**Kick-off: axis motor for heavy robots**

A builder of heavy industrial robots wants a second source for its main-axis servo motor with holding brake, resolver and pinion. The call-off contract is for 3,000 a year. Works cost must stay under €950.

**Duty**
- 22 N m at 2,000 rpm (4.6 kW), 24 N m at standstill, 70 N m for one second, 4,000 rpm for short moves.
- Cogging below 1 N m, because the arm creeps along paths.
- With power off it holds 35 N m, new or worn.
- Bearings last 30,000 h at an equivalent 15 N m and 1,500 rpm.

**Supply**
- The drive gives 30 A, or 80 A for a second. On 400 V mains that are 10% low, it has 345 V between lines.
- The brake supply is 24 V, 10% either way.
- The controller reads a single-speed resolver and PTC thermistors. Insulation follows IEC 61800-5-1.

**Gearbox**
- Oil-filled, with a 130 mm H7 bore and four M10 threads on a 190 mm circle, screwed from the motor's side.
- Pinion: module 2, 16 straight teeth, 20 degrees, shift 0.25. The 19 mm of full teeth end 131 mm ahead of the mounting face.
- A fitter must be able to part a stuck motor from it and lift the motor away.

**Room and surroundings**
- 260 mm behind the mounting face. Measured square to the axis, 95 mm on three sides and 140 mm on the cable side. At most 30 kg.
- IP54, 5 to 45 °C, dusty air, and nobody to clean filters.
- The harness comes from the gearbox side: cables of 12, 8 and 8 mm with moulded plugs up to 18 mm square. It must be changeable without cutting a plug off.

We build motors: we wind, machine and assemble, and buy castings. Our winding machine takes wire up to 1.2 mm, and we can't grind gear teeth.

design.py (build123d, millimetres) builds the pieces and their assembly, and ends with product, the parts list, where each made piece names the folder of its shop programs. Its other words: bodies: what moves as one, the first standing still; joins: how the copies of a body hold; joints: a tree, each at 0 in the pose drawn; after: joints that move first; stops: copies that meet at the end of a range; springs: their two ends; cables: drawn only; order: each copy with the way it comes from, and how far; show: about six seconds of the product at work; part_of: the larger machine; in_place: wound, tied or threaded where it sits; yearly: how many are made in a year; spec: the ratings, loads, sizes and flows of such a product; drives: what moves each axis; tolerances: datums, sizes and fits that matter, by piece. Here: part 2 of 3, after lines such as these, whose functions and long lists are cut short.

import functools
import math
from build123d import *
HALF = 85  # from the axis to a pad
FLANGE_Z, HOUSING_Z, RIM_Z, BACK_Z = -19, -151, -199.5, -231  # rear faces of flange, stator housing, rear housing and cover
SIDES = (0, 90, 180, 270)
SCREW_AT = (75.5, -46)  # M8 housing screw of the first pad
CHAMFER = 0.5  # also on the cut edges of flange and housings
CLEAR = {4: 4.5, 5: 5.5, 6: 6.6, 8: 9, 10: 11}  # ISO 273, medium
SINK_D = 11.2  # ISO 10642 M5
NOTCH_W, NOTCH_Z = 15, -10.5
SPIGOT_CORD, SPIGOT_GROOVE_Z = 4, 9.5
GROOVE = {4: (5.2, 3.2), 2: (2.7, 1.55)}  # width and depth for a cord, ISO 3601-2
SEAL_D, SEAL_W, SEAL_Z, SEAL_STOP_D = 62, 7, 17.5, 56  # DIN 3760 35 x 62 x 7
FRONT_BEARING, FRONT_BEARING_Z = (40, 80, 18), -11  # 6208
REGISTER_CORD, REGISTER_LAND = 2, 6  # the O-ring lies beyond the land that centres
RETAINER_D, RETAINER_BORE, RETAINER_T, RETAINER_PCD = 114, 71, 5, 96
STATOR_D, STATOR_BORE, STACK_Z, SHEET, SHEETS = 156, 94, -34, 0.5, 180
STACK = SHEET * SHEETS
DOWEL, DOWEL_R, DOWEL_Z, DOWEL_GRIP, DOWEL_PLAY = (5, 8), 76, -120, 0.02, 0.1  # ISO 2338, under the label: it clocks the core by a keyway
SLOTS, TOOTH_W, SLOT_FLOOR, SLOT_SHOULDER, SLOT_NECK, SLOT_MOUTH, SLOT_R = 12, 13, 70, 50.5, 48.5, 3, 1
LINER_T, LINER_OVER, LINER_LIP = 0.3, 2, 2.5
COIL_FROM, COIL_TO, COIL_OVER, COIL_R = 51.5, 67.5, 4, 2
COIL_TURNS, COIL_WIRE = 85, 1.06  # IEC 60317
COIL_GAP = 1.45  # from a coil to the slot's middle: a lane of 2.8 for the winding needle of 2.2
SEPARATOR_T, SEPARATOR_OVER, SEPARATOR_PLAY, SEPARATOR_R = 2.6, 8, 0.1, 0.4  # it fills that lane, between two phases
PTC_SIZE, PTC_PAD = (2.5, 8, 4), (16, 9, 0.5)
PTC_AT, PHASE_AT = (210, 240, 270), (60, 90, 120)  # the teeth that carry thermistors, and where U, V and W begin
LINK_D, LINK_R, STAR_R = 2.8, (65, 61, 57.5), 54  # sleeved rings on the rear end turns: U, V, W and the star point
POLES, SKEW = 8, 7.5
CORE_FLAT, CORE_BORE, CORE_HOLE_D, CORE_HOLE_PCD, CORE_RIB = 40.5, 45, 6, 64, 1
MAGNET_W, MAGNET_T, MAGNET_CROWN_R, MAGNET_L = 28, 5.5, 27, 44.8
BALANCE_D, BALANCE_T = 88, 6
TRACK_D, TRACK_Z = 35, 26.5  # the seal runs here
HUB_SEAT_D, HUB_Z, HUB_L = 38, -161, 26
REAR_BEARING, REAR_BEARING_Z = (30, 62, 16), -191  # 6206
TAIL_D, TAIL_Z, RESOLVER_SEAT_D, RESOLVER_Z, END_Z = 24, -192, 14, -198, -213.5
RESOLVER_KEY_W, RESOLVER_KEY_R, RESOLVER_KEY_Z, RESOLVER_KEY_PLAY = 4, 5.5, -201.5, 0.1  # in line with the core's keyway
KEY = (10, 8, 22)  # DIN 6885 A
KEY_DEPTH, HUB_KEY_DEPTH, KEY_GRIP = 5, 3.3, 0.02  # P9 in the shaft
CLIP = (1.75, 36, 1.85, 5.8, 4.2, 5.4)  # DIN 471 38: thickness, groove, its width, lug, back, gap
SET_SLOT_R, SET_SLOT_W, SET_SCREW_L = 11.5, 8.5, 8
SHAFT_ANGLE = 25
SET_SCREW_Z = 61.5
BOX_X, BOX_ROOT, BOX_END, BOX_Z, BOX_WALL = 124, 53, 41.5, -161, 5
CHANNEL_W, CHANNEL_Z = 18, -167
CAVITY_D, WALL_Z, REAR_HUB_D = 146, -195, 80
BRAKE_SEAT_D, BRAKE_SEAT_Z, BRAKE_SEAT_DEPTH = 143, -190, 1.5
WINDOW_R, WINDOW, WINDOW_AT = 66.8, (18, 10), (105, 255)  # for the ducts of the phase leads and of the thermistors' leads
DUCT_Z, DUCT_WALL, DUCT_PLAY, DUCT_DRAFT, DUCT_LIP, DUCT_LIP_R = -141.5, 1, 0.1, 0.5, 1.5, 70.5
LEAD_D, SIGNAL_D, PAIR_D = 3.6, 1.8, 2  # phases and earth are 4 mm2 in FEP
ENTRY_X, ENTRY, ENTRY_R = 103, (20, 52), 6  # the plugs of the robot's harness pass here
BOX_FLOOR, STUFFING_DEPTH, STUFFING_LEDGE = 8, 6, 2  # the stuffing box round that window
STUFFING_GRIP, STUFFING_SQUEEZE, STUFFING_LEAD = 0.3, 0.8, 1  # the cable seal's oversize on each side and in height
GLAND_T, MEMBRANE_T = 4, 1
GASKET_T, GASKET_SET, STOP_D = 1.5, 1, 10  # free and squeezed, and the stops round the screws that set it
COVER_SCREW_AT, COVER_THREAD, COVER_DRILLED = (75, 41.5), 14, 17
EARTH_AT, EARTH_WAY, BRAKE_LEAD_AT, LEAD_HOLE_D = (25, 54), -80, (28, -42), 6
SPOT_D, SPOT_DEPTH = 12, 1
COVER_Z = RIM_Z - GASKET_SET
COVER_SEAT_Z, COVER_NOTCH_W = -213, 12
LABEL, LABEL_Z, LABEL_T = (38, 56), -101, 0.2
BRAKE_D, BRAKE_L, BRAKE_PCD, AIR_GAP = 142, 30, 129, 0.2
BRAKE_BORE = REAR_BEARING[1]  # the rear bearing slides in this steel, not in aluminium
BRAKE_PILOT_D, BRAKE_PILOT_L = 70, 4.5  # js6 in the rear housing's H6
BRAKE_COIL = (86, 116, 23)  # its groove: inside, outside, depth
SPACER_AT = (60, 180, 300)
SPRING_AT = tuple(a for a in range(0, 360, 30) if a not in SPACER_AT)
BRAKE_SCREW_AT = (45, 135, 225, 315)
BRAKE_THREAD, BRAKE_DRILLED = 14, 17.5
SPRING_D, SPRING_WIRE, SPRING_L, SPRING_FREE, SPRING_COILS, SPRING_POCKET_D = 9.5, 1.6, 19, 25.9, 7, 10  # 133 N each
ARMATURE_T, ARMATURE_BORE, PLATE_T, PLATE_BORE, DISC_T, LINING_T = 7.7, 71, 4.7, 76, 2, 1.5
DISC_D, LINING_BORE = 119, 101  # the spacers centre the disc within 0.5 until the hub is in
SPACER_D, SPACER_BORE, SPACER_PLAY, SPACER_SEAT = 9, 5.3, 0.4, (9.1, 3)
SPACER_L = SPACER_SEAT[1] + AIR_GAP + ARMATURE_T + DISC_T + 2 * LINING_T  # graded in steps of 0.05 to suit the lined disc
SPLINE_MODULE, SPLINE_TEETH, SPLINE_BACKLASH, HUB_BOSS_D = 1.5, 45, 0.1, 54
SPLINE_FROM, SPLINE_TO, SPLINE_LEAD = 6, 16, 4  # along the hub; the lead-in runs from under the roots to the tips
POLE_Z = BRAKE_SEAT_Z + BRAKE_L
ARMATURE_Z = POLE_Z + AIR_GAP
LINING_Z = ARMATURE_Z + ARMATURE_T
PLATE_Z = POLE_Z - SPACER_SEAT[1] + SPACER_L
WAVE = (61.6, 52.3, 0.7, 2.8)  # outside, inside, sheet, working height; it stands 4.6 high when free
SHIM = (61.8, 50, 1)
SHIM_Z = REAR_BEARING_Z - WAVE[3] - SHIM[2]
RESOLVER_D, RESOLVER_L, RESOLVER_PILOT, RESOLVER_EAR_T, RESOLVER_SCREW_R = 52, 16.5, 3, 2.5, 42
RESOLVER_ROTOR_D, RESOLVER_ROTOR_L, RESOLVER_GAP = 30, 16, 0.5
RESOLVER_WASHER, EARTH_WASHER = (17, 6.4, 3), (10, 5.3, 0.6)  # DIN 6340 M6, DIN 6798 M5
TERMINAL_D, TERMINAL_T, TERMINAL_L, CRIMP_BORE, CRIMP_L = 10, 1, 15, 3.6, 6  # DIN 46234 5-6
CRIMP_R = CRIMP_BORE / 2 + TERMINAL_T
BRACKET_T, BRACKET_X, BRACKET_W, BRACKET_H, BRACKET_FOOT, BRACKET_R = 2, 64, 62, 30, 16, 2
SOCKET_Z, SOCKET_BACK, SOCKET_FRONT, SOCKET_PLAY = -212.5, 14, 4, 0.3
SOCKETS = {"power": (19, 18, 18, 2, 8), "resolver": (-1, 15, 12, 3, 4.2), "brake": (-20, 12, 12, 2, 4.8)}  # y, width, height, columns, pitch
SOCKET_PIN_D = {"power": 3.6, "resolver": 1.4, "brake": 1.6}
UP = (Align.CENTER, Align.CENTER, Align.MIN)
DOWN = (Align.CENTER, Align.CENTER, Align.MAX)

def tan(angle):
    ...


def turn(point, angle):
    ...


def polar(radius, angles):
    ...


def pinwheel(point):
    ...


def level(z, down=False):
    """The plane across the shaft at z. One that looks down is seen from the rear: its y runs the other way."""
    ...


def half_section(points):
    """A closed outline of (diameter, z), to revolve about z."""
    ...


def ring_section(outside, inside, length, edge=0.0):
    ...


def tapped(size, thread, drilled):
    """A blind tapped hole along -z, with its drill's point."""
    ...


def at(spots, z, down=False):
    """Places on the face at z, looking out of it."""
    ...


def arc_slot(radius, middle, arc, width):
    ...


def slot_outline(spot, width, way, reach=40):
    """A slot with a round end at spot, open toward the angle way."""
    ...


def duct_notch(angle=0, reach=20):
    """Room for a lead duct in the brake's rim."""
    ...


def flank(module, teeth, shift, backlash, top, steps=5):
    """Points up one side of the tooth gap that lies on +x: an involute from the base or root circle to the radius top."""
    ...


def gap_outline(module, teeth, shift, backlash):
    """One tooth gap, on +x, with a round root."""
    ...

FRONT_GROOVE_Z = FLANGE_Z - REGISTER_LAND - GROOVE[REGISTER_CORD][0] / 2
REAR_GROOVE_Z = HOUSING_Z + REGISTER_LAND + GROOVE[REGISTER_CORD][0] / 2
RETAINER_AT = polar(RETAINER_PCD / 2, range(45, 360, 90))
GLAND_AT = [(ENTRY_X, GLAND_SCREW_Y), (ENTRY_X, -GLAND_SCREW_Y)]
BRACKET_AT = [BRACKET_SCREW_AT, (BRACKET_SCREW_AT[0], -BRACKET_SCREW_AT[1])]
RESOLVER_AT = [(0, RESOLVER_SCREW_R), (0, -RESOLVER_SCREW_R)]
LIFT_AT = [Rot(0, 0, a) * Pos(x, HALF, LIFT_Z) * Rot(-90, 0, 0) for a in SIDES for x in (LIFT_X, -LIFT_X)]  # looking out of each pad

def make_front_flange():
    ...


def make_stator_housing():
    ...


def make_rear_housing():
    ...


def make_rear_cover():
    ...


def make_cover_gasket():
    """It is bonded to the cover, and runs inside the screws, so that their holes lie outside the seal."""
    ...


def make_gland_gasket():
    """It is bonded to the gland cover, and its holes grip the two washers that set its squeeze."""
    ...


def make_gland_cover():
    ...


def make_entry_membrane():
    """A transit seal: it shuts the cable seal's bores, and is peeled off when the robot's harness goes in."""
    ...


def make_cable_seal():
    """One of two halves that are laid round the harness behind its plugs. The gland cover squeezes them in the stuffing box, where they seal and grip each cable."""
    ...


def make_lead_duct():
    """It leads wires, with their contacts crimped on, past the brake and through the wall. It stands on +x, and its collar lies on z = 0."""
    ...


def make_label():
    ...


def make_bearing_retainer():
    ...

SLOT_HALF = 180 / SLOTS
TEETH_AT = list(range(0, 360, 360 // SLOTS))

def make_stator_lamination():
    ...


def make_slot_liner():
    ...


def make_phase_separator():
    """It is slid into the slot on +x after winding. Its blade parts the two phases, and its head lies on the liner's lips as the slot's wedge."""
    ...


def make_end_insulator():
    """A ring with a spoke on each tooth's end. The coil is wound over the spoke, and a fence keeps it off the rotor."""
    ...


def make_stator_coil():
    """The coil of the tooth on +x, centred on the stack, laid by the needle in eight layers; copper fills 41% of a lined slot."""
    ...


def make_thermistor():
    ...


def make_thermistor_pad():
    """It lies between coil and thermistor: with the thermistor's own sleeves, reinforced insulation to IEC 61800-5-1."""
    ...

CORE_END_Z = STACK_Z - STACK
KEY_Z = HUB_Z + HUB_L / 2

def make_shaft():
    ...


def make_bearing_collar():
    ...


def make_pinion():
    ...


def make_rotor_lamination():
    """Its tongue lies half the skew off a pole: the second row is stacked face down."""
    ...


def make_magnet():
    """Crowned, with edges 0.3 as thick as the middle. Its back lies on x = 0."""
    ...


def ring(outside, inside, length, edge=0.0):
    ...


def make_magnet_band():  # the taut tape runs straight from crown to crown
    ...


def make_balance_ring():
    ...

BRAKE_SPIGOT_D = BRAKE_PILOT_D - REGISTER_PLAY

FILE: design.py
BRAKE_BACK = [(BRAKE_SPIGOT_D - 2 * CHAMFER, -BRAKE_PILOT_L), (BRAKE_SPIGOT_D, CHAMFER - BRAKE_PILOT_L), (BRAKE_SPIGOT_D, 0), (BRAKE_D - 2 * CHAMFER, 0), (BRAKE_D, CHAMFER)]
BRAKE_POLE = [(BRAKE_D, BRAKE_L - CHAMFER), (BRAKE_D - 2 * CHAMFER, BRAKE_L), (BRAKE_BORE + 2, BRAKE_L), (BRAKE_BORE, BRAKE_L - 1)]


def make_brake_body():
    """Its back lies on z = 0. Its bore is the rear bearing's seat, and its pilot centres that in the rear housing."""
    inside, outside, depth = BRAKE_COIL
    with BuildPart() as body:
        revolve(half_section([*BRAKE_BACK, *BRAKE_POLE, (BRAKE_BORE, -BRAKE_PILOT_L)]), Axis.Z)
        revolve(Pos(0, 0, BRAKE_L - depth) * ring_section(outside, inside, depth), Axis.Z, mode=Mode.SUBTRACT)
        extrude([duct_notch(a) for a in WINDOW_AT], amount=BRAKE_L, mode=Mode.SUBTRACT)
        with Locations(*at(polar(BRAKE_PCD / 2, SPRING_AT), BRAKE_L)):
            Cylinder(SPRING_POCKET_D / 2, SPRING_L - AIR_GAP, align=DOWN, mode=Mode.SUBTRACT)
        with Locations(*at(polar(BRAKE_PCD / 2, SPACER_AT), BRAKE_L)):
            add(tapped(5, BRAKE_THREAD, BRAKE_DRILLED), mode=Mode.SUBTRACT)
            Cylinder(SPACER_SEAT[0] / 2, SPACER_SEAT[1], align=DOWN, mode=Mode.SUBTRACT)
        with Locations(*at(polar(BRAKE_PCD / 2, BRAKE_SCREW_AT), 0, down=True)):
            add(tapped(6, BRAKE_THREAD, BRAKE_DRILLED), mode=Mode.SUBTRACT)
        with Locations(BRAKE_LEAD_AT):
            Hole(LEAD_HOLE_D / 2)
    return body.part


def make_brake_coil():
    return ring(BRAKE_COIL[1] - 0.4, BRAKE_COIL[0] + 0.4, BRAKE_COIL[2] - 1, CHAMFER)


def make_brake_spring():
    return ring(SPRING_D, SPRING_D - 2 * SPRING_WIRE, SPRING_L)


def make_brake_armature():
    with BuildPart() as armature:
        with BuildSketch():
            Circle(BRAKE_D / 2)
            Circle(ARMATURE_BORE / 2, mode=Mode.SUBTRACT)
            add([duct_notch(a) for a in WINDOW_AT], mode=Mode.SUBTRACT)
            add([slot_outline(turn((BRAKE_PCD / 2, 0), a), SPACER_D + SPACER_PLAY, a) for a in SPACER_AT], mode=Mode.SUBTRACT)
        extrude(amount=ARMATURE_T)
    return armature.part


def make_brake_plate():
    with BuildPart() as plate:
        with BuildSketch():
            Circle(BRAKE_D / 2)
            Circle(PLATE_BORE / 2, mode=Mode.SUBTRACT)
            add([duct_notch(a) for a in WINDOW_AT], mode=Mode.SUBTRACT)
        extrude(amount=PLATE_T)
        with Locations(*at(polar(BRAKE_PCD / 2, SPACER_AT), PLATE_T)):
            CounterSinkHole(CLEAR[5] / 2, SINK_D / 2, counter_sink_angle=90)
    return plate.part


def make_brake_spacer():
    return ring(SPACER_D, SPACER_BORE, SPACER_L, 0.3)


def spline_corners():
    """The disc's inner teeth. They clear the hub's tips, and its flanks by the backlash."""
    side, _ = flank(SPLINE_MODULE, SPLINE_TEETH, 0, 0, SPLINE_MODULE * (SPLINE_TEETH / 2 + 1.2), 3)
    tooth = [(x, -y) for x, y in side[::-1]] + side
    return [turn(p, (k + 0.5) * 360 / SPLINE_TEETH) for k in range(SPLINE_TEETH) for p in tooth]


def make_brake_disc():
    with BuildPart() as disc:
        with BuildSketch():
            Circle(DISC_D / 2)
            Polygon(*spline_corners(), align=None, mode=Mode.SUBTRACT)
        extrude(amount=DISC_T)
    return disc.part


def make_brake_lining():
    return ring(DISC_D, LINING_BORE, LINING_T)


SPLINE_D = SPLINE_MODULE * (SPLINE_TEETH + 2)
HUB_REAR = [(HUB_BOSS_D - 2 * CHAMFER, 0), (HUB_BOSS_D, CHAMFER), (HUB_BOSS_D, SPLINE_FROM), (SPLINE_D - 2 * SPLINE_LEAD, SPLINE_FROM), (SPLINE_D, SPLINE_FROM + SPLINE_LEAD)]
HUB_FRONT = [(SPLINE_D, SPLINE_TO - CHAMFER), (SPLINE_D - 2 * CHAMFER, SPLINE_TO), (HUB_BOSS_D, SPLINE_TO), (HUB_BOSS_D, HUB_L - CHAMFER), (HUB_BOSS_D - 2 * CHAMFER, HUB_L)]


def make_brake_hub():
    gap = gap_outline(SPLINE_MODULE, SPLINE_TEETH, 0, SPLINE_BACKLASH)
    with BuildPart() as hub:
        revolve(half_section([*HUB_REAR, *HUB_FRONT, (HUB_SEAT_D + 2 * CHAMFER, HUB_L), (HUB_SEAT_D, HUB_L - CHAMFER), (HUB_SEAT_D, CHAMFER), (HUB_SEAT_D + 2 * CHAMFER, 0)]), Axis.Z)
        with BuildSketch():
            with PolarLocations(0, SPLINE_TEETH, 180 / SPLINE_TEETH):
                add(gap)
            Rectangle(HUB_SEAT_D / 2 + HUB_KEY_DEPTH, KEY[0], align=(Align.MIN, Align.CENTER))  # DIN 6885
        extrude(amount=HUB_L, mode=Mode.SUBTRACT)
    return hub.part


# ================================================================ sockets and their bracket
def make_socket_bracket():
    """Its foot lies on z = 0, and the wall's outer face on x = 0."""
    with BuildPart() as bracket:
        with BuildSketch(Plane.XZ) as angle:
            Polygon((0, 0), (BRACKET_FOOT, 0), (BRACKET_FOOT, BRACKET_T), (BRACKET_T, BRACKET_T), (BRACKET_T, BRACKET_H), (0, BRACKET_H), align=None)
            fillet(angle.vertices().sort_by_distance((BRACKET_T, BRACKET_T, 0))[0], BRACKET_R)
            fillet(angle.vertices().sort_by_distance((0, 0, 0))[0], BRACKET_R + BRACKET_T)
        extrude(amount=BRACKET_W / 2, both=True)
        fillet(bracket.edges().filter_by(Axis.X).group_by(Axis.Z)[-1] + bracket.edges().filter_by(Axis.Z).group_by(Axis.X)[-1], 2)
        with BuildSketch(Plane.YZ):
            for y, width, height, *_ in SOCKETS.values():
                with Locations((-y, WALL_Z - SOCKET_Z)):
                    Rectangle(width + SOCKET_PLAY, height + SOCKET_PLAY)
        extrude(amount=BRACKET_T, mode=Mode.SUBTRACT)
        with Locations(*[(x - BRACKET_X, y) for x, y in BRACKET_AT]):
            Hole(CLEAR[4] / 2)
    return bracket.part


def contacts(kind):
    _, _, _, columns, pitch = SOCKETS[kind]
    return [((k - (columns - 1) / 2) * pitch, row * pitch / 2) for row in (1, -1) for k in range(columns)]


def make_socket(kind):
    """A keyed panel socket whose mouth looks along +x. Its collar and two barbs hold it in the bracket's wall."""
    _, width, height, *_ = SOCKETS[kind]
    with BuildPart() as socket:
        with BuildSketch(Plane.YZ.offset(-SOCKET_BACK)):
            Rectangle(width, height)
        extrude(amount=SOCKET_BACK + BRACKET_T)
        with BuildSketch(Plane.YZ.offset(BRACKET_T)):
            Rectangle(width + 2, height + 2)
        extrude(amount=SOCKET_FRONT)
        for side in (1, -1):
            with BuildSketch(Plane.XZ):
                Polygon(*[(0, side * height / 2), (0, side * (height / 2 + 0.6)), (-4, side * height / 2)][::side], align=None)
            extrude(amount=width / 4, both=True)
        with BuildSketch(Plane.YZ.offset(BRACKET_T + SOCKET_FRONT)):
            Rectangle(width - 2, height - 2)
            with Locations((width / 8, height / 2 - 1)):
                Rectangle(1.5, 2, mode=Mode.SUBTRACT)  # key
            with Locations(*contacts(kind)):
                Circle(SOCKET_PIN_D[kind] / 2, mode=Mode.SUBTRACT)  # pins
        extrude(amount=-11, mode=Mode.SUBTRACT)
    return socket.part


# ================================================================ standard parts and bought units
def make_inner_ring(bore, outside, width):
    section = (outside - bore) / 2
    with BuildPart() as inner:
        revolve(ring_section(bore + 0.6 * section, bore, width, 1), Axis.Z)
        with Locations((0, 0, width / 2)):
            Torus((bore + outside) / 4, 0.3 * section + 0.03, mode=Mode.SUBTRACT)  # raceway
    return inner.part


def make_outer_ring(bore, outside, width):
    section = (outside - bore) / 2
    land = outside - 0.6 * section
    with BuildPart() as outer:
        revolve(ring_section(outside, land, width, CHAMFER), Axis.Z)
        for z in (0.5, width - 1):
            revolve(Pos(0, 0, z) * ring_section(land + 1, bore + 0.6 * section + 0.6, 0.5), Axis.Z)
        with Locations((0, 0, width / 2)):
            Torus((bore + outside) / 4, 0.3 * section)
    return outer.part


def make_resolver_stator():
    """Its ears lie on z = 0. Keyways and dowel bring the commutation angle within two degrees; the ears' slots trim the rest."""
    with BuildPart() as stator:
        with BuildSketch():
            Circle(RESOLVER_D / 2 + 3)
            RectangleRounded(20, 2 * RESOLVER_SCREW_R + 12, 5)
            add([arc_slot(RESOLVER_SCREW_R, a, 8, CLEAR[4]) for a in (90, 270)], mode=Mode.SUBTRACT)
        extrude(amount=RESOLVER_EAR_T)
        with Locations((0, 0, -RESOLVER_PILOT)):
            Cylinder((RESOLVER_D - 0.04) / 2, RESOLVER_PILOT + RESOLVER_L, align=UP)
        Hole(RESOLVER_ROTOR_D / 2 + RESOLVER_GAP)
    return stator.part


def make_resolver_rotor():
    """A tongue in its bore clocks it to the magnets."""
    with BuildPart() as rotor:
        revolve(ring_section(RESOLVER_ROTOR_D, RESOLVER_SEAT_D, RESOLVER_ROTOR_L, CHAMFER), Axis.Z)
        with BuildSketch(level(RESOLVER_Z - RESOLVER_KEY_Z + CHAMFER)):
            with Locations((RESOLVER_KEY_R + 0.2, 0)):
                Rectangle(RESOLVER_KEY_W, RESOLVER_KEY_W - RESOLVER_KEY_PLAY, align=(Align.MIN, Align.CENTER))
        extrude(amount=RESOLVER_KEY_Z - END_Z - 1)
    return rotor.part


def make_shaft_seal():
    """The air side lies on z = 0; the sprung lip faces the oil."""
    r, h, w = TRACK_D / 2, (SEAL_D - TRACK_D) / 2, SEAL_W
    case = [(0.95, 0), (1, 0.1), (1, 0.9), (0.95, 1), (0.84, 1), (0.8, 0.95), (0.8, 0.28)]
    lips = [(0.3, 0.28), (0.25, 0.42), (0.42, 0.6), (0.42, 0.75), (0.3, 0.95), (0.23, 0.95), (0, 0.72), (0.2, 0.28), (0.2, 0.18), (0, 0.1), (0, 0.04), (0.22, 0)]
    with BuildPart() as seal:
        revolve(half_section([(2 * (r + a * h), b * w) for a, b in case] + [(2 * (r + a * w), b * w) for a, b in lips]), Axis.Z)
    return seal.part


def make_o_ring(bore, cord):
    with BuildPart() as o_ring:
        Torus((bore + cord) / 2, cord / 2)
    return o_ring.part


def make_wave_washer():
    outside, inside, sheet, high = WAVE
    wave = (high - sheet) / 2
    edge = lambda d: Edge.make_spline([(*turn((d / 2, 0), a), wave + wave * math.cos(math.radians(3 * a))) for a in range(0, 360, 10)], periodic=True)
    with BuildPart() as washer:
        extrude(Face.make_surface_from_curves(edge(inside), edge(outside)), amount=sheet, dir=(0, 0, 1))
    return washer.part


def make_circlip():
    thickness, groove, _, lug, back, gap = CLIP
    inner, across = groove / 2, gap / 2 + 2.5
    with BuildPart() as clip:
        with BuildSketch():
            with Locations((0, 0.2 * back)):
                Circle(inner + 0.8 * back)
            with Locations((-across, -0.6 * inner), (across, -0.6 * inner)):
                Rectangle(5, inner + lug, align=(Align.CENTER, Align.MAX))
            Circle(inner + lug, mode=Mode.INTERSECT)
            Circle(inner, mode=Mode.SUBTRACT)
            Rectangle(gap, inner + 2 * lug, align=(Align.CENTER, Align.MAX), mode=Mode.SUBTRACT)
            with Locations(*[(x, -math.sqrt((inner + lug - 2.5) ** 2 - across**2)) for x in (-across, across)]):
                Circle(1.25, mode=Mode.SUBTRACT)
        extrude(amount=thickness)
    return clip.part


def make_key():
    with BuildPart() as key:
        with BuildSketch():
            SlotOverall(KEY[2], KEY[0])
        extrude(amount=KEY[1])
        chamfer(key.faces().sort_by(Axis.Z)[0].edges() + key.faces().sort_by(Axis.Z)[-1].edges(), CHAMFER)
    return key.part


def make_dowel():
    d, length = DOWEL
    with BuildPart() as dowel:
        Cylinder(d / 2, length, align=UP)
        chamfer(dowel.edges().filter_by(GeomType.CIRCLE), d / 10)
    return dowel.part


def screw(section, key, top, depth):
    """A screw's turned shape, with its hexagon socket."""
    with BuildPart() as part:
        revolve(half_section(section), Axis.Z)
        with BuildSketch(level(top)):
            RegularPolygon(key / 2, 6, major_radius=False)
        extrude(amount=-depth, mode=Mode.SUBTRACT)
    return part.part


def make_cap_screw(d, length):
    head, key = {4: (7, 3), 5: (8.5, 4), 6: (10, 5), 8: (13, 6)}[d]
    return screw([(0, -length), (d - 1.2, -length), (d, 0.6 - length), (d, 0), (head, 0), (head, 0.9 * d), (head - 0.2 * d, d), (0, d)], key, d, 0.55 * d)


def make_countersunk_screw(length):
    return screw([(0, -length), (4, -length), (5, 0.5 - length), (5, (5 - SINK_D) / 2), (SINK_D, 0), (0, 0)], 3, 0, 2.2)


def make_set_screw():
    return screw([(0, -SET_SCREW_L), (6.8, -SET_SCREW_L), (8, 0.6 - SET_SCREW_L), (8, 0), (0, 0)], 4, 0, 3.1)


def make_earth_terminal():
    """A bare crimp ring for M5; the wire leaves along +x."""
    with BuildPart() as terminal:
        with BuildSketch():
            Circle(TERMINAL_D / 2)
            Rectangle(TERMINAL_L - CRIMP_L, CRIMP_BORE + TERMINAL_T, align=(Align.MIN, Align.CENTER))
            Circle(5.3 / 2, mode=Mode.SUBTRACT)
        extrude(amount=TERMINAL_T)
        with BuildSketch(Plane.YZ.offset(TERMINAL_L - CRIMP_L)):
            with Locations((0, CRIMP_R)):
                Circle(CRIMP_R)
                Circle(CRIMP_BORE / 2, mode=Mode.SUBTRACT)
        extrude(amount=CRIMP_L)
    return terminal.part


# ================================================================ assembly
MOTOR = Plane((0, 0, HALF), x_dir=(0, 1, 0), z_dir=(1, 0, 0)).location


def place(z=0.0, spot=(0, 0), angle=0.0, down=False):
    return MOTOR * Pos(*spot, z) * Rot(0, 0, angle) * Rot(180 if down else 0, 0, 0)


def on_shaft(z=0.0, angle=0.0, down=False):
    return place(z, angle=SHAFT_ANGLE + angle, down=down)


O_RINGS = {"Spigot": (123, SPIGOT_CORD), "Front": (150, REGISTER_CORD), "Rear": (152, REGISTER_CORD)}
GLAND_Z = BOX_Z + GASKET_SET
ROW = SHEETS // 2
PTC_X, PTC_Z = COIL_TO + PTC_PAD[2], CORE_END_Z - COIL_OVER - LINER_T - PTC_PAD[1] / 2
MAGNET_AT = [(z, skew + k * 360 / POLES) for z, skew in ((STACK_Z - MAGNET_L, SKEW / 2), (CORE_END_Z, -SKEW / 2)) for k in range(POLES)]

if __name__ == "__main__":
    stator_lamination, rotor_lamination, liner, coil = make_stator_lamination(), make_rotor_lamination(), make_slot_liner(), make_stator_coil()
    magnet, balance_ring, thermistor, spring, spacer, lining = make_magnet(), make_balance_ring(), make_thermistor(), make_brake_spring(), make_brake_spacer(), make_brake_lining()
    housing_screw, cover_screw, m6_screw, m4_screw = make_cap_screw(8, 30), make_cap_screw(5, 25), make_cap_screw(6, 16), make_cap_screw(4, 10)
    short_sunk, long_sunk, m4_washer = make_countersunk_screw(16), make_countersunk_screw(30), ring(9, 4.3, 0.8)
    insulator, separator, pad, duct = make_end_insulator(), make_phase_separator(), make_thermistor_pad(), make_lead_duct()
    cable_seal, stop_washer, lifting_plug = make_cable_seal(), ring(STOP_D, 5.3, GASKET_SET), make_set_screw()
    assembly = Compound(children=[
        place() * make_stator_housing(),  # Stator housing-1
        place() * make_front_flange(),  # Front flange-1
        place() * make_rear_housing(),  # Rear housing-1
        place() * make_rear_cover(),  # Rear cover-1
        place(COVER_Z) * make_cover_gasket(),  # Cover gasket-1
        *[place(BOX_Z - STUFFING_DEPTH - STUFFING_SQUEEZE / 2, (ENTRY_X, 0), a) * cable_seal for a in (0, 180)],  # Cable seal
        place(GLAND_Z - GASKET_T) * make_gland_gasket(),  # Gland gasket-1
        *[place(BOX_Z, spot) * stop_washer for spot in GLAND_AT],  # Gland washer
        place(GLAND_Z) * make_gland_cover(),  # Gland cover-1
        place(GLAND_Z + GLAND_T) * make_entry_membrane(),  # Entry membrane-1
        place(LABEL_Z, (0, HALF)) * Rot(-90, 0, 0) * make_label(),  # Label-1
        *[place() * spot * lifting_plug for spot in LIFT_AT],  # Lifting plug, thread lock
        *[place(NOTCH_Z, spot) * housing_screw for spot in pinwheel(SCREW_AT)],  # Housing screw, thread lock
        *[place(CHANNEL_Z, spot, down=True) * housing_screw for spot in pinwheel(SCREW_AT)],  # Housing screw, thread lock
        *[place(COVER_SEAT_Z, spot, down=True) * cover_screw for spot in pinwheel(COVER_SCREW_AT)],  # Cover screw
        *[place(GLAND_Z + GLAND_T, spot) * short_sunk for spot in GLAND_AT],  # Gland screw, thread lock
        place(SPIGOT_GROOVE_Z) * make_o_ring(*O_RINGS["Spigot"]),  # Spigot O-ring-1
        place(FRONT_GROOVE_Z) * make_o_ring(*O_RINGS["Front"]),  # Front O-ring-1
        place(REAR_GROOVE_Z) * make_o_ring(*O_RINGS["Rear"]),  # Rear O-ring-1
        place(SEAL_Z) * make_shaft_seal(),  # Shaft seal-1
        *[place(STACK_Z - (k + 1) * SHEET) * stator_lamination for k in range(SHEETS)],  # Stator lamination
        place(DOWEL_Z, (0, DOWEL_R)) * Rot(-90, 0, 0) * make_dowel(),  # Stator dowel-1
        *[place(z, down=down) * insulator for z, down in ((STACK_Z, False), (CORE_END_Z, True))],  # End insulator
        *[place(CORE_END_Z - LINER_OVER, angle=a - SLOT_HALF) * liner for a in TEETH_AT],  # Slot liner
        *[place(STACK_Z - STACK / 2, angle=a) * coil for a in TEETH_AT],  # Stator coil
        *[place(CORE_END_Z - SEPARATOR_OVER, angle=a - SLOT_HALF) * separator for a in TEETH_AT],  # Phase separator
        *[place(PTC_Z, angle=a) * Plane.YZ.offset(COIL_TO).location * pad for a in PTC_AT],  # Thermistor pad
        *[place(PTC_Z, turn((PTC_X, 0), a), a) * thermistor for a in PTC_AT],  # Thermistor
        *[place(WALL_Z, angle=a) * duct for a in WINDOW_AT],  # Lead duct
        on_shaft() * make_shaft(),  # Shaft-1
        on_shaft() * make_pinion(),  # Pinion-1
        on_shaft(SET_SCREW_Z) * Pos(SET_SLOT_R + SET_SCREW_L, 0, 0) * Rot(0, 90, 0) * make_set_screw(),  # Pinion set screw, thread lock-1
        *[on_shaft(STACK_Z - (k + 1) * SHEET) * rotor_lamination for k in range(ROW)],  # Rotor lamination
        *[on_shaft(STACK_Z - k * SHEET, down=True) * rotor_lamination for k in range(ROW, SHEETS)],  # Rotor lamination
        *[on_shaft(z, a) * Pos(CORE_FLAT, 0, 0) * magnet for z, a in MAGNET_AT],  # Rotor magnet
        on_shaft(CORE_END_Z) * make_magnet_band(),  # Magnet band-1
        *[on_shaft(z) * balance_ring for z in (STACK_Z, CORE_END_Z - BALANCE_T)],  # Balance ring
        on_shaft(FRONT_BEARING_Z) * make_inner_ring(*FRONT_BEARING),  # Front bearing inner ring-1
        place(FRONT_BEARING_Z) * make_outer_ring(*FRONT_BEARING),  # Front bearing outer ring-1
        on_shaft(FRONT_BEARING_Z + FRONT_BEARING[2]) * make_bearing_collar(),  # Bearing collar-1
        place(FRONT_BEARING_Z, down=True) * make_bearing_retainer(),  # Bearing retainer-1
        *[place(FRONT_BEARING_Z - RETAINER_T, spot, down=True) * short_sunk for spot in RETAINER_AT],  # Retainer screw, thread lock
        on_shaft(REAR_BEARING_Z) * make_inner_ring(*REAR_BEARING),  # Rear bearing inner ring-1
        place(REAR_BEARING_Z) * make_outer_ring(*REAR_BEARING),  # Rear bearing outer ring-1
        place(SHIM_Z + SHIM[2]) * make_wave_washer(),  # Wave washer-1
        place(SHIM_Z) * ring(*SHIM),  # Shim-1
        place(BRAKE_SEAT_Z) * make_brake_body(),  # Brake body-1
        place(POLE_Z - BRAKE_COIL[2]) * make_brake_coil(),  # Brake coil-1
        place(WALL_Z - 1, BRAKE_LEAD_AT) * ring(LEAD_HOLE_D - 0.1, 4, POLE_Z - BRAKE_COIL[2] - WALL_Z + 1),  # Brake lead sleeve-1
        *[place(ARMATURE_Z - SPRING_L, spot) * spring for spot in polar(BRAKE_PCD / 2, SPRING_AT)],  # Brake spring
        place(ARMATURE_Z) * make_brake_armature(),  # Brake armature-1

        on_shaft(LINING_Z + LINING_T) * make_brake_disc(),  # Brake disc-1
        *[on_shaft(z) * lining for z in (LINING_Z, PLATE_Z - LINING_T)],  # Brake lining
        *[place(POLE_Z - SPACER_SEAT[1], spot) * spacer for spot in polar(BRAKE_PCD / 2, SPACER_AT)],  # Brake spacer
        place(PLATE_Z) * make_brake_plate(),  # Brake plate-1
        *[place(PLATE_Z + PLATE_T, spot) * long_sunk for spot in polar(BRAKE_PCD / 2, SPACER_AT)],  # Brake plate screw, thread lock
        *[place(WALL_Z + SPOT_DEPTH, spot, down=True) * m6_screw for spot in polar(BRAKE_PCD / 2, BRAKE_SCREW_AT)],  # Brake screw, thread lock
        on_shaft(HUB_Z) * make_brake_hub(),  # Brake hub-1
        on_shaft(KEY_Z) * Pos(HUB_SEAT_D / 2 - KEY_DEPTH, 0, 0) * Rot(0, 90, 0) * make_key(),  # Hub key-1
        on_shaft(HUB_Z - CLIP[0]) * make_circlip(),  # Hub circlip-1
        place(RIM_Z, down=True) * make_resolver_stator(),  # Resolver stator-1
        on_shaft(RESOLVER_Z, down=True) * make_resolver_rotor(),  # Resolver rotor-1
        on_shaft(RESOLVER_Z - RESOLVER_ROTOR_L, down=True) * ring(*RESOLVER_WASHER),  # Resolver washer-1
        on_shaft(RESOLVER_Z - RESOLVER_ROTOR_L - RESOLVER_WASHER[2], down=True) * m6_screw,  # Resolver bolt, thread lock-1
        *[place(RIM_Z - RESOLVER_EAR_T, spot, down=True) * m4_washer for spot in RESOLVER_AT],  # Resolver screw washer
        *[place(RIM_Z - RESOLVER_EAR_T - 0.8, spot, down=True) * m4_screw for spot in RESOLVER_AT],  # Small screw, thread lock
        place(WALL_Z, (BRACKET_X, 0), down=True) * make_socket_bracket(),  # Socket bracket-1
        *[place(WALL_Z - BRACKET_T, spot, down=True) * m4_screw for spot in BRACKET_AT],  # Small screw, thread lock
        place(SOCKET_Z, (BRACKET_X, SOCKETS["power"][0])) * make_socket("power"),  # Power socket-1
        place(SOCKET_Z, (BRACKET_X, SOCKETS["resolver"][0])) * make_socket("resolver"),  # Resolver socket-1
        place(SOCKET_Z, (BRACKET_X, SOCKETS["brake"][0])) * make_socket("brake"),  # Brake socket-1
        place(RIM_Z, EARTH_AT, EARTH_WAY, down=True) * make_earth_terminal(),  # Earth terminal-1
        place(RIM_Z - TERMINAL_T, EARTH_AT, down=True) * ring(*EARTH_WASHER),  # Earth lock washer-1
        place(RIM_Z - TERMINAL_T - EARTH_WASHER[2], EARTH_AT, down=True) * make_cap_screw(5, 10),  # Earth screw-1
    ])


# ================================================================ product
def world(x, y, z):
    return [round(z, 3), round(x, 3), round(y + HALF, 3)]


def way(x, y, z):
    return [round(z, 3), round(x, 3), round(y, 3)]


def copies(name, first, last=None):
    return [f"{name}-{k}" for k in (range(first, last + 1) if last else range(1, first + 1))]


def made(folder, material, finish, **more):
    return {"folder": folder, "material": material, "finish": finish, **more}


def bought(name, material, finish, grams, **more):
    return {"bought": name, "material": material, "finish": finish, "grams": grams, **more}


def standard(size, finish="blackened steel"):
    return {"bought": size, "finish": finish}


def put(names, side, travel):
    return {"put": [names] if isinstance(names, str) else names, "from": side, "travel": travel}


def seat(d, z, size, ra=0.8):
    """A round face on the axis, and its band."""
    return {"at": [0, d / 2, z], "size": size, "ra": ra}


def station(d, z, band=0.05):
    """A face across the axis, and how far it may stray along it."""
    return {"at": [0, d / 2, z], "place": band}


def lands(d, z):
    """A register, on both sides of its O-ring at z."""
    return [seat(d, z + side * (GROOVE[REGISTER_CORD][0] / 2 + 0.5), "js6") for side in (1, -1)]


def groove_floor(d, z, cord):
    return seat(d - 2 * GROOVE[cord][1], z, "js9", 1.6)


def key_flanks(x, width, z, band=0.02):
    return [{"at": [x, side * width / 2, z], "place": band} for side in (1, -1)]


def banded(face, register, *features):
    return {"general": "ISO 2768-mK", "datums": [face, register], "features": list(features)}


def lead(d, finish, *points):
    """A cable on the frame through (point, direction) pairs in the motor's own frame."""
    return {"d": d, "finish": finish, "through": [["frame", world(*p), way(*t)] for p, t in points]}


def round_about(radius, angle, z):
    return (*turn((radius, 0), angle), z)


def socket_pin(kind, k):
    y, z = contacts(kind)[k]
    return (BRACKET_X - SOCKET_BACK, SOCKETS[kind][0] + y, SOCKET_Z + z), (1, 0, 0)


def coil_link(radius, start, end, finish):
    """A sleeved wire laced to the rear end turns, from the coil at one angle to that at another."""
    crest = CORE_END_Z - COIL_OVER - (radius * tan(SLOT_HALF) - COIL_GAP - TOOTH_W / 2 - LINER_T)
    angles = range(start, end + 1, 15)
    return lead(LINK_D, finish, *[along(radius, a, crest - (0.3 if a in (start, end) else LINK_D / 2 + 0.1)) for a in angles])


def along(radius, angle, z, sense=1, rise=0.0):
    """A point of a wire that runs round the axis, and its direction."""
    return round_about(radius, angle, z), round_about(sense, angle + 90, rise)


def through_duct(angle, across, outward, lean=(0, 0)):
    """A lead's way through the duct at that angle: it comes in that far outward of the middle, leaning outward and across, and leaves in line."""
    spot = lambda out, z: (*turn((WINDOW_R + out, across), angle), z)
    return [(spot(outward, DUCT_Z), (*turn(lean, angle), -1)), (spot(0, DUCT_Z - 15), BACKWARD), (spot(0, WALL_Z - DUCT_LIP), BACKWARD)]


ORANGE, FRONT, REAR, BACKWARD = "#dd6238 paint", [1, 0, 0], [-1, 0, 0], (0, 0, -1)
PHASE_COLOURS = ("red plastic", "white plastic", "black plastic")
U_AT, V_AT, W_AT = PHASE_AT
LACE_R, LACE_Z, PTC_R = COIL_TO + 4, CORE_END_Z - COIL_OVER - 2, PTC_X + PTC_SIZE[0] / 2  # leads are laced round the outside of the end turns
u_lead = lead(LEAD_D, PHASE_COLOURS[0], along(COIL_TO + 1, U_AT, LACE_Z), along(LACE_R, U_AT + 15, LACE_Z), along(LACE_R + 2, V_AT + 7, LACE_Z - 1, rise=-0.2), *through_duct(WINDOW_AT[0], 0, 1.3, (-0.5, 0)),
              ((0, 60.5, SOCKET_Z), (0.85, -0.5, 0)), ((24, 36, SOCKET_Z - 2), (0.65, -0.76, -0.1)), socket_pin("power", 3))
v_lead = lead(LEAD_D, PHASE_COLOURS[1], (round_about(COIL_TO + 0.7, V_AT + 11, LACE_Z - 5.5), BACKWARD), *through_duct(WINDOW_AT[0], -4.2, 1.5),
              ((0, 59.5, SOCKET_Z + 4), (0.8, -0.6, 0)), ((21, 29, SOCKET_Z + 4), (0.6, -0.8, 0)), socket_pin("power", 0))
w_lead = lead(LEAD_D, PHASE_COLOURS[2], (round_about(COIL_TO + 0.7, W_AT - 11, LACE_Z - 5.5), BACKWARD), *through_duct(WINDOW_AT[0], 4.2, 1.5),
              ((-2, 58.5, SOCKET_Z - 4), (0.85, -0.5, 0)), ((21, 29, SOCKET_Z - 4), (0.6, -0.8, 0)), socket_pin("power", 2))
earth_lead = lead(LEAD_D, "green plastic", (tuple(Vector(*EARTH_AT, RIM_Z) + round_about(TERMINAL_L, EARTH_WAY, -CRIMP_R)), round_about(1, EARTH_WAY, 0)), socket_pin("power", 1))
coil_links = [coil_link(radius, a + 90 * k, a + 90 * (k + 1), colour) for a, radius, colour in zip(PHASE_AT, LINK_R, PHASE_COLOURS) for k in range(3)]
star_links = [coil_link(STAR_R, a, b, "yellow plastic") for a, b in zip(TEETH_AT, TEETH_AT[1:])]
sensor_links = [lead(SIGNAL_D, "blue plastic", along(PTC_R, a + 3.3, PTC_Z), along(LACE_R, a + 15, PTC_Z), along(PTC_R, a + 26.7, PTC_Z)) for a in PTC_AT[:2]]
SENSOR_Z = PTC_Z - PTC_SIZE[2] / 2
sensor_leads = [lead(SIGNAL_D, "blue plastic", along(PTC_R, a - 2 * sense, SENSOR_Z, sense, -0.3), *[along(LACE_R - 1, b, SENSOR_Z - 1.2, sense) for b in range(a + 5 * sense, WINDOW_AT[1] - 7 * sense, 15 * sense)],
                     *through_duct(WINDOW_AT[1], -3 * sense, 2, (-0.2, 0.4 * sense)), ((-2, -60 + 2 * sense, SOCKET_Z - 2.4), (0.9, 0.4, 0)), ((28, -30 + 3 * sense, SOCKET_Z - 2.4), (0.7, 0.7, 0)), socket_pin("brake", pin))
                for a, sense, pin in ((PTC_AT[0], 1, 3), (PTC_AT[2], -1, 2))]
brake_leads = [lead(SIGNAL_D, colour, *[((BRAKE_LEAD_AT[0] + x, BRAKE_LEAD_AT[1], z), BACKWARD) for z in (POLE_Z - BRAKE_COIL[2], WALL_Z - 2)],
                    ((33 + 2 * x, -30 - x, SOCKET_Z + 2.4), (0.55, 0.83, 0)), socket_pin("brake", pin))
               for x, pin, colour in ((1, 0, "red plastic"), (-1, 1, "black plastic"))]
RESOLVER_BACK_Z = RIM_Z - RESOLVER_L
resolver_pairs = [lead(PAIR_D, "grey plastic", ((RESOLVER_D / 2 - 6, y, RESOLVER_BACK_Z), BACKWARD), ((RESOLVER_D / 2 + 1, y, RESOLVER_BACK_Z - 7), (1, 0, 0)), ((BRACKET_X - SOCKET_BACK, y, SOCKET_Z), (1, 0, 0)))
                  for y in [SOCKETS["resolver"][0] + across for across, _ in contacts("resolver")[:3]]]

STATOR_SHEETS, ROTOR_SHEETS, MAGNETS = copies("Stator lamination", SHEETS), copies("Rotor lamination", SHEETS), copies("Rotor magnet", 2 * POLES)

product = {
    "name": "Robot joint servo motor with brake, resolver and pinion",
    "yearly": 3000,
    "part_of": "main axis of a heavy industrial robot",
    # Both A356 castings are heat treated to T6 before they are cut, and the motor is painted as a whole, screw heads too
    "pieces": {
        "Front flange": made("front_flange", "aluminium A356", ORANGE, inside="aluminium"),  # its mounting face and spigot are masked and stay bare
        "Stator housing": made("stator_housing", "aluminium 6063-T6", ORANGE),
        "Rear housing": made("rear_housing", "aluminium A356", ORANGE),
        "Rear cover": made("rear_cover", "aluminium A380", ORANGE),
        "Cover gasket": made("cover_gasket", "foam", "black rubber"),  # closed-cell nitrile sponge
        "Gland gasket": made("gland_gasket", "foam", "black rubber"),  # closed-cell nitrile sponge
        "Gland cover": made("gland_cover", "aluminium 5052-H32", ORANGE),
        "Entry membrane": made("entry_membrane", "rubber NBR", "black rubber"),
        "Cable seal": made("cable_seal", "rubber NBR", "black rubber"),
        "Label": made("label", "PET", "white plastic"),
        "Stator lamination": made("stator_lamination", "electrical steel M400-50A", "grey steel"),
        "Rotor lamination": made("rotor_lamination", "electrical steel M400-50A", "grey steel"),
        "Slot liner": made("slot_liner", "PET", "#e8e0c4 plastic"),
        "End insulator": made("end_insulator", "PPS-GF40", "#b08a55 plastic"),
        "Phase separator": made("phase_separator", "PPS-GF40", "#b08a55 plastic"),
        "Thermistor pad": made("thermistor_pad", "PET", "#e8e0c4 plastic"),
        "Lead duct": made("lead_duct", "PPS-GF40", "#b08a55 plastic"),
        "Shaft": made("shaft", "alloy steel 42CrMo4", "steel"),  # from bar that is quenched and tempered to 1,000 MPa
        "Bearing collar": made("bearing_collar", "steel C45", "steel"),
        "Pinion": made("pinion", "case-hardening steel 16MnCr5", "steel"),
        "Balance ring": made("balance_ring", "stainless steel 303", "stainless steel"),
        "Bearing retainer": made("bearing_retainer", "structural steel S355", "zinc steel"),
        "Brake body": made("brake_body", "mild steel S235", "zinc steel"),
        "Brake armature": made("brake_armature", "mild steel S235", "blackened steel"),
        "Brake plate": made("brake_plate", "mild steel S235", "blackened steel"),
        "Brake spacer": made("brake_spacer", "free-cutting steel 11SMnPb30", "blackened steel"),
        "Brake spring": made("brake_spring", "spring steel", "steel"),
        "Brake disc": made("brake_disc", "steel C45", "steel"),
        "Brake lining": made("brake_lining", "bakelite", "#4a3b2c plastic"),  # phenolic friction compound of grade E (SAE J866) or better, which keeps 0.3 when hot
        "Brake hub": made("brake_hub", "steel C45", "blackened steel"),
        "Socket bracket": made("socket_bracket", "galvanised steel DX51D", "zinc steel"),
        # Only wire and tape are bought for the coils and the band: the maker winds them
        "Stator coil": bought(f"enamelled copper wire {COIL_WIRE} mm, grade 2, class F: motor stator coil of {COIL_TURNS} turns, 400 V, four in parallel for 24 A", "copper", "copper", 190),
        "Thermistor": bought("PTC thermistor 155 C, DIN 44082, head and leads double sleeved for 4 kV", "ceramic", "blue plastic", 0.5),
        "Rotor magnet": bought("crowned NdFeB magnet N38UH 28 x 44.8 x 5.5", "neodymium", "nickel", 40),
        "Magnet band": bought("glass fibre banding tape with epoxy, 0.3 mm", "glass fibre", "#c9c08a plastic", 14),
        "Brake coil": bought("enamelled copper wire 0.56 mm: potted brake coil of 850 turns, 24 V 30 W, for 40 N m", "copper", "copper", 600),
        "Front bearing inner ring": bought("deep groove ball bearing 6208-2Z C4, 40 x 80 x 18", "bearing steel", "steel", 110),
        "Front bearing outer ring": bought("deep groove ball bearing 6208-2Z C4, 40 x 80 x 18", "bearing steel", "steel", 260),
        "Rear bearing inner ring": bought("deep groove ball bearing 6206-2Z C3, 30 x 62 x 16", "bearing steel", "steel", 60),
        "Rear bearing outer ring": bought("deep groove ball bearing 6206-2Z C3, 30 x 62 x 16", "bearing steel", "steel", 140),
        "Resolver stator": bought("brushless resolver 52 x 19.5, bore 14, single speed, 7 V 10 kHz", "steel", "stainless steel", 200),
        "Resolver rotor": bought("brushless resolver 52 x 19.5, bore 14, single speed, 7 V 10 kHz", "steel", "copper", 70),
        "Power socket": bought("keyed panel socket, 4 pins of 3.6 mm, 600 V, 75 A", "PBT-GF30 V0", "white plastic", 17),
        "Resolver socket": bought("keyed panel socket, 6 pins, 250 V, 5 A", "PA6", "black plastic", 4),
        "Brake socket": bought("keyed panel socket, 4 pins, 250 V, 5 A", "PA6", "grey plastic", 3),
        "Earth terminal": bought("crimp ring terminal M5, bare, DIN 46234 5-6, for 4 mm2", "copper, tinned", "tin", 1.5),
        "Shaft seal": bought("rotary shaft seal 35 x 62 x 7, type AS, FKM", "rubber FKM", "dark grey rubber", 28),
        **{f"{name} O-ring": {"bought": f"ORING {bore}x{cord}", "material": "rubber FKM", "finish": "black rubber"} for name, (bore, cord) in O_RINGS.items()},
        "Wave washer": bought("wave spring washer for bearing 6206, 61.6 x 52.3 x 0.7, 120 N", "spring steel", "bright steel", 4.6),
        "Shim": bought("shim ring 50 x 62 x 1, steel, DIN 988", "steel", "steel", 8.3),
        "Hub circlip": bought("shaft circlip DIN 471 38 x 1.75, groove 36 x 1.85", "spring steel", "blackened spring steel", 5.6, flexible=True),
        "Hub key": bought("parallel key DIN6885 A 10 x 8 x 22, steel C45", "steel C45", "bright steel", 12),
        "Resolver washer": bought("hardened washer DIN 6340 M6, 17 x 6.4 x 3", "steel", "blackened steel", 4.6),
        "Brake lead sleeve": bought("silicone sleeving 4 x 6, 13 long", "silicone", "grey rubber", 0.2),
        "Earth lock washer": bought("serrated lock washer DIN 6798 A 5.3", "spring steel", "zinc steel", 0.3),
        "Stator dowel": standard("ISO2338 5x8", "bright steel"),
        "Gland washer": standard("ISO7089 M5", "zinc steel"),
        "Resolver screw washer": standard("ISO7089 M4", "zinc steel"),
        "Housing screw, thread lock": standard("ISO4762 M8x30", ORANGE),
        "Cover screw": standard("ISO4762 M5x25", ORANGE),
        "Gland screw, thread lock": standard("ISO10642 M5x16"),
        "Retainer screw, thread lock": standard("ISO10642 M5x16"),
        "Brake plate screw, thread lock": standard("ISO10642 M5x30"),
        "Brake screw, thread lock": standard("ISO4762 M6x16"),
        "Resolver bolt, thread lock": standard("ISO4762 M6x16"),
        "Small screw, thread lock": standard("ISO4762 M4x10", "zinc steel"),
        "Earth screw": standard("ISO4762 M5x10", "zinc steel"),
        "Pinion set screw, thread lock": standard("ISO4026 M8x8", "black"),
        "Lifting plug, thread lock": standard("ISO4026 M8x8", ORANGE),
    },
    "bodies": {
        "frame": ["Stator housing-1"],
        # The lined disc also floats along its spline, by a part of the air gap
        "rotor": ["Shaft-1", "Pinion-1", "Pinion set screw, thread lock-1", *ROTOR_SHEETS, *MAGNETS, "Magnet band-1", *copies("Balance ring", 2), "Front bearing inner ring-1", "Bearing collar-1",
                  "Rear bearing inner ring-1", "Brake hub-1", "Hub key-1", "Hub circlip-1", "Brake disc-1", *copies("Brake lining", 2), "Resolver rotor-1", "Resolver washer-1", "Resolver bolt, thread lock-1"],
        "armature": ["Brake armature-1"],
    },
    "joins": [
        *[[sheet, "Stator housing-1", "press"] for sheet in STATOR_SHEETS],  # shrunk in
        ["Stator dowel-1", "Stator housing-1", "press"],
        *[[sheet, "Shaft-1", "press"] for sheet in ROTOR_SHEETS],
        *[[a, b, "glue"] for stack in (STATOR_SHEETS, ROTOR_SHEETS) for a, b in zip(stack, stack[1:])],  # bonding varnish
        *[[liner, STATOR_SHEETS[ROW], "glue"] for liner in copies("Slot liner", SLOTS)],  # the resin bonds each to all sheets
        *[[f"{name}-{k}", stack[end], "glue"] for name, stack in (("End insulator", STATOR_SHEETS), ("Balance ring", ROTOR_SHEETS)) for k, end in ((1, 0), (2, -1))],
        *[[f"Stator coil-{k + 1}", f"Slot liner-{(k + n) % SLOTS + 1}", "glue"] for k in range(SLOTS) for n in (0, 1)],
        *[[f"Phase separator-{k + 1}", f"Slot liner-{k + 1}", "glue"] for k in range(SLOTS)],
        *[[f"Thermistor pad-{k + 1}", other, "glue"] for k, a in enumerate(PTC_AT) for other in (f"Stator coil-{TEETH_AT.index(a) + 1}", f"Thermistor-{k + 1}")],
        *[[magnet, ROTOR_SHEETS[ROW // 2 + ROW * (k // POLES)], "glue"] for k, magnet in enumerate(MAGNETS)],  # bonded to all sheets of its row
        *[["Magnet band-1", magnet, "glue"] for magnet in MAGNETS],
        *[[name, "Shaft-1", "press"] for name in ("Pinion-1", *copies("Balance ring", 2), "Front bearing inner ring-1", "Bearing collar-1", "Rear bearing inner ring-1", "Hub key-1")],
        *[[lining, "Brake disc-1", "glue"] for lining in copies("Brake lining", 2)],
        *[[f"{kind} socket-1", "Socket bracket-1", "snap"] for kind in ("Power", "Resolver", "Brake")],
        *[[name, "Front flange-1", "press"] for name in ("Shaft seal-1", "Front bearing outer ring-1")],
        ["Spigot O-ring-1", "Front flange-1", "press"],  # only stretched onto its groove's floor
        *[[name, "Brake body-1", "glue"] for name in ("Brake coil-1", "Brake lead sleeve-1")],  # potted
        *[[duct, "Rear housing-1", "glue"] for duct in copies("Lead duct", 2)],
        *[[name, "Gland cover-1", "glue"] for name in ("Entry membrane-1", "Gland gasket-1")],
        ["Cover gasket-1", "Rear cover-1", "glue"],
        ["Label-1", "Stator housing-1", "glue"],
    ],
    "joints": [
        {"name": "shaft", "type": "hinge", "on": "frame", "moves": "rotor", "at": world(0, 0, 0), "axis": FRONT, "after": {"brake": AIR_GAP}},
        {"name": "brake", "type": "slide", "on": "frame", "moves": "armature", "at": world(0, 0, ARMATURE_Z), "axis": REAR, "range": [0, AIR_GAP]},  # its coil pulls it open
    ],
    "stops": [{"joint": "brake", "at": 0, "between": ["Brake armature-1", "Brake lining-1"]}, {"joint": "brake", "at": AIR_GAP, "between": ["Brake armature-1", "Brake body-1"]}],
    "springs": [{"copy": f"Brake spring-{k + 1}", "from": ["frame", world(*spot, ARMATURE_Z - SPRING_L)], "to": ["armature", world(*spot, ARMATURE_Z)]}
                for k, spot in enumerate(polar(BRAKE_PCD / 2, SPRING_AT))],
    # 22 kPa of lasting shear on the air gap of 93 x 90 gives 27 N m at stall and 22 at 2,000 rpm (4.6 kW). Cold, the winding has 1.28 N m an ampere and 78 V per 1,000 rpm.
    # The brake holds 2 faces x 0.3 x 9 springs x 133 N x 55 mm = 40 N m, and the stall torque down to a friction of 0.21.
    # Hot and at 21.6 V its coil has 650 ampere-turns: they pull 2,950 N across the new gap of 0.2, and still open it when wear has made that 0.5.
    "drives": [{"joint": "shaft", "by": ["Stator coil-1", "Rotor magnet-1"], "rated": 22, "peak": 70, "speed": 24000, "brake": True}],
    # Rails, all from the robot's cabinet through its harness, which enters at the gland cover:
    #   inverter output, 400 V three-phase, 24 A at stall and 70 A for a second: power socket, U, V, W in 4 mm2 to four coils each, in parallel, and on to the star ring;
    #     earth in 4 mm2 to the earth screw, and through the housings and the shrink fit to the core
    #   brake output, 24 V DC, 1.3 A: brake socket, pins 1 and 2, to the brake coil; an emergency stop cuts it and the inverter
    #   thermistor input, 2.5 V, 2 mA: brake socket, pins 3 and 4, to the three thermistors in series
    #   resolver input, 7 V at 10 kHz, 50 mA: resolver socket, three shielded pairs for excitation, sine and cosine
    "cables": [u_lead, v_lead, w_lead, earth_lead, *coil_links, *star_links, *sensor_links, *sensor_leads, *brake_leads, *resolver_pairs],
    "order": [
        {"put": ["Stator housing-1"]}, put("Stator dowel-1", way(0, 1, 0), 12),
        {"group": "stator", "steps": [
            {"put": STATOR_SHEETS[:1]}, *[put(sheet, REAR, 2) for sheet in STATOR_SHEETS[1:]],
            put("End insulator-1", FRONT, 15), put("End insulator-2", REAR, 15), put(copies("Slot liner", SLOTS), REAR, 110),
            {"put": copies("Stator coil", SLOTS), "in_place": "wound"},
            put(copies("Phase separator", SLOTS), REAR, 120), put(copies("Thermistor pad", 3), REAR, 15), put(copies("Thermistor", 3), REAR, 15)]},
        put("@stator", REAR, 140),
        {"group": "core", "steps": [{"put": ROTOR_SHEETS[:1]}, *[put(sheet, REAR, 2) for sheet in ROTOR_SHEETS[1:]]]},
        {"group": "flange", "steps": [
            {"put": ["Front flange-1"]}, put(["Front bearing inner ring-1", "Front bearing outer ring-1"], REAR, 40),
            put("Bearing retainer-1", REAR, 20), put(copies("Retainer screw, thread lock", 4), REAR, 30), put("Front O-ring-1", REAR, 10)]},
        {"group": "rotor", "steps": [
            # The shaft stands on its front shoulder, in a tube, while core and rear bearing are pressed on.
            {"put": ["Shaft-1"]}, put("Balance ring-1", REAR, 195), put("@core", REAR, 190), put("Balance ring-2", REAR, 100),
            *[put(magnet, way(*round_about(1, SHAFT_ANGLE + a, 0)), 10) for magnet, (_, a) in zip(MAGNETS, MAGNET_AT)],
            {"put": ["Magnet band-1"], "in_place": "wound"},
            put("Hub key-1", way(*round_about(1, SHAFT_ANGLE, 0)), 15), put("Brake hub-1", REAR, 90), put("Hub circlip-1", REAR, 60),
            put(["Rear bearing inner ring-1", "Rear bearing outer ring-1"], REAR, 50),
            # Turned over, it stands on the resolver's shoulder, which takes the pinion's 42 kN with 160 MPa. A sleeve through the seal's seat
            # presses the flange on by the bearing's inner ring, and the flange's corners are propped for the seal: no ball takes a press's force.
            put("@flange", FRONT, 105), put("Bearing collar-1", FRONT, 70), put("Shaft seal-1", FRONT, 60),
            put("Pinion-1", FRONT, 45), put("Pinion set screw, thread lock-1", way(*round_about(1, SHAFT_ANGLE, 0)), 15)]},
        put("@rotor", FRONT, 210), put(copies("Housing screw, thread lock", 4), FRONT, 45),
        {"group": "disc", "steps": [{"put": ["Brake disc-1"]}, put("Brake lining-1", REAR, 10), put("Brake lining-2", FRONT, 10)]},
        {"group": "brake", "steps": [
            {"put": ["Brake body-1"]}, put("Brake lead sleeve-1", REAR, 15), put("Brake coil-1", FRONT, 30), put(copies("Brake spring", len(SPRING_AT)), FRONT, 25),
            put(copies("Brake spacer", 3), FRONT, 10), put("Brake armature-1", FRONT, 20), put("@disc", FRONT, 15),
            put("Brake plate-1", FRONT, 10), put(copies("Brake plate screw, thread lock", 3), FRONT, 35)]},
        {"group": "rear", "steps": [
            {"put": ["Rear housing-1"]}, put(copies("Lead duct", 2), REAR, 65), put("@brake", FRONT, 60), put(copies("Brake screw, thread lock", 4), REAR, 25),
            put("Shim-1", FRONT, 60), put("Wave washer-1", FRONT, 60), put("Rear O-ring-1", FRONT, 10)]},
        # The leads reach 100 beyond the wall. They are put into their ducts' mouths in plain view, and their contacts are pushed into the sockets afterwards.
        # The brake is held open with 24 V and the pinion is turned as the rear housing goes on, so that the hub's lead-in finds the free disc.
        put("@rear", REAR, 80), put(copies("Housing screw, thread lock", 5, 8), REAR, 70),
        put(["Resolver stator-1", "Resolver rotor-1"], REAR, 25), put("Resolver washer-1", REAR, 10), put("Resolver bolt, thread lock-1", REAR, 25),
        put(copies("Resolver screw washer", 2), REAR, 25), put(copies("Small screw, thread lock", 2), REAR, 35),
        {"group": "sockets", "steps": [{"put": ["Socket bracket-1"]}, put(["Power socket-1", "Resolver socket-1", "Brake socket-1"], way(1, 0, 0), 25)]},
        put("@sockets", REAR, 30), put(copies("Small screw, thread lock", 3, 4), REAR, 40),
        put("Earth terminal-1", REAR, 25), put("Earth lock washer-1", REAR, 25), put("Earth screw-1", REAR, 30),
        put("Cable seal-1", FRONT, 15), put("Cable seal-2", FRONT, 15),
        {"group": "gland", "steps": [{"put": ["Gland cover-1"]}, put("Gland gasket-1", REAR, 10), put(copies("Gland washer", 2), REAR, 10)]},
        put("@gland", FRONT, 15), put(copies("Gland screw, thread lock", 2), FRONT, 20), put("Entry membrane-1", FRONT, 20),
        {"group": "cover", "steps": [{"put": ["Rear cover-1"]}, put("Cover gasket-1", FRONT, 10)]},
        put("@cover", REAR, 35), put(copies("Cover screw", 4), REAR, 45),
        *[put(copies("Lifting plug, thread lock", 2 * k + 1, 2 * k + 2), way(*round_about(1, a + 90, 0)), 15) for k, a in enumerate(SIDES)],
        put("Label-1", way(0, 1, 0), 10), put("Spigot O-ring-1", FRONT, 130),
    ],
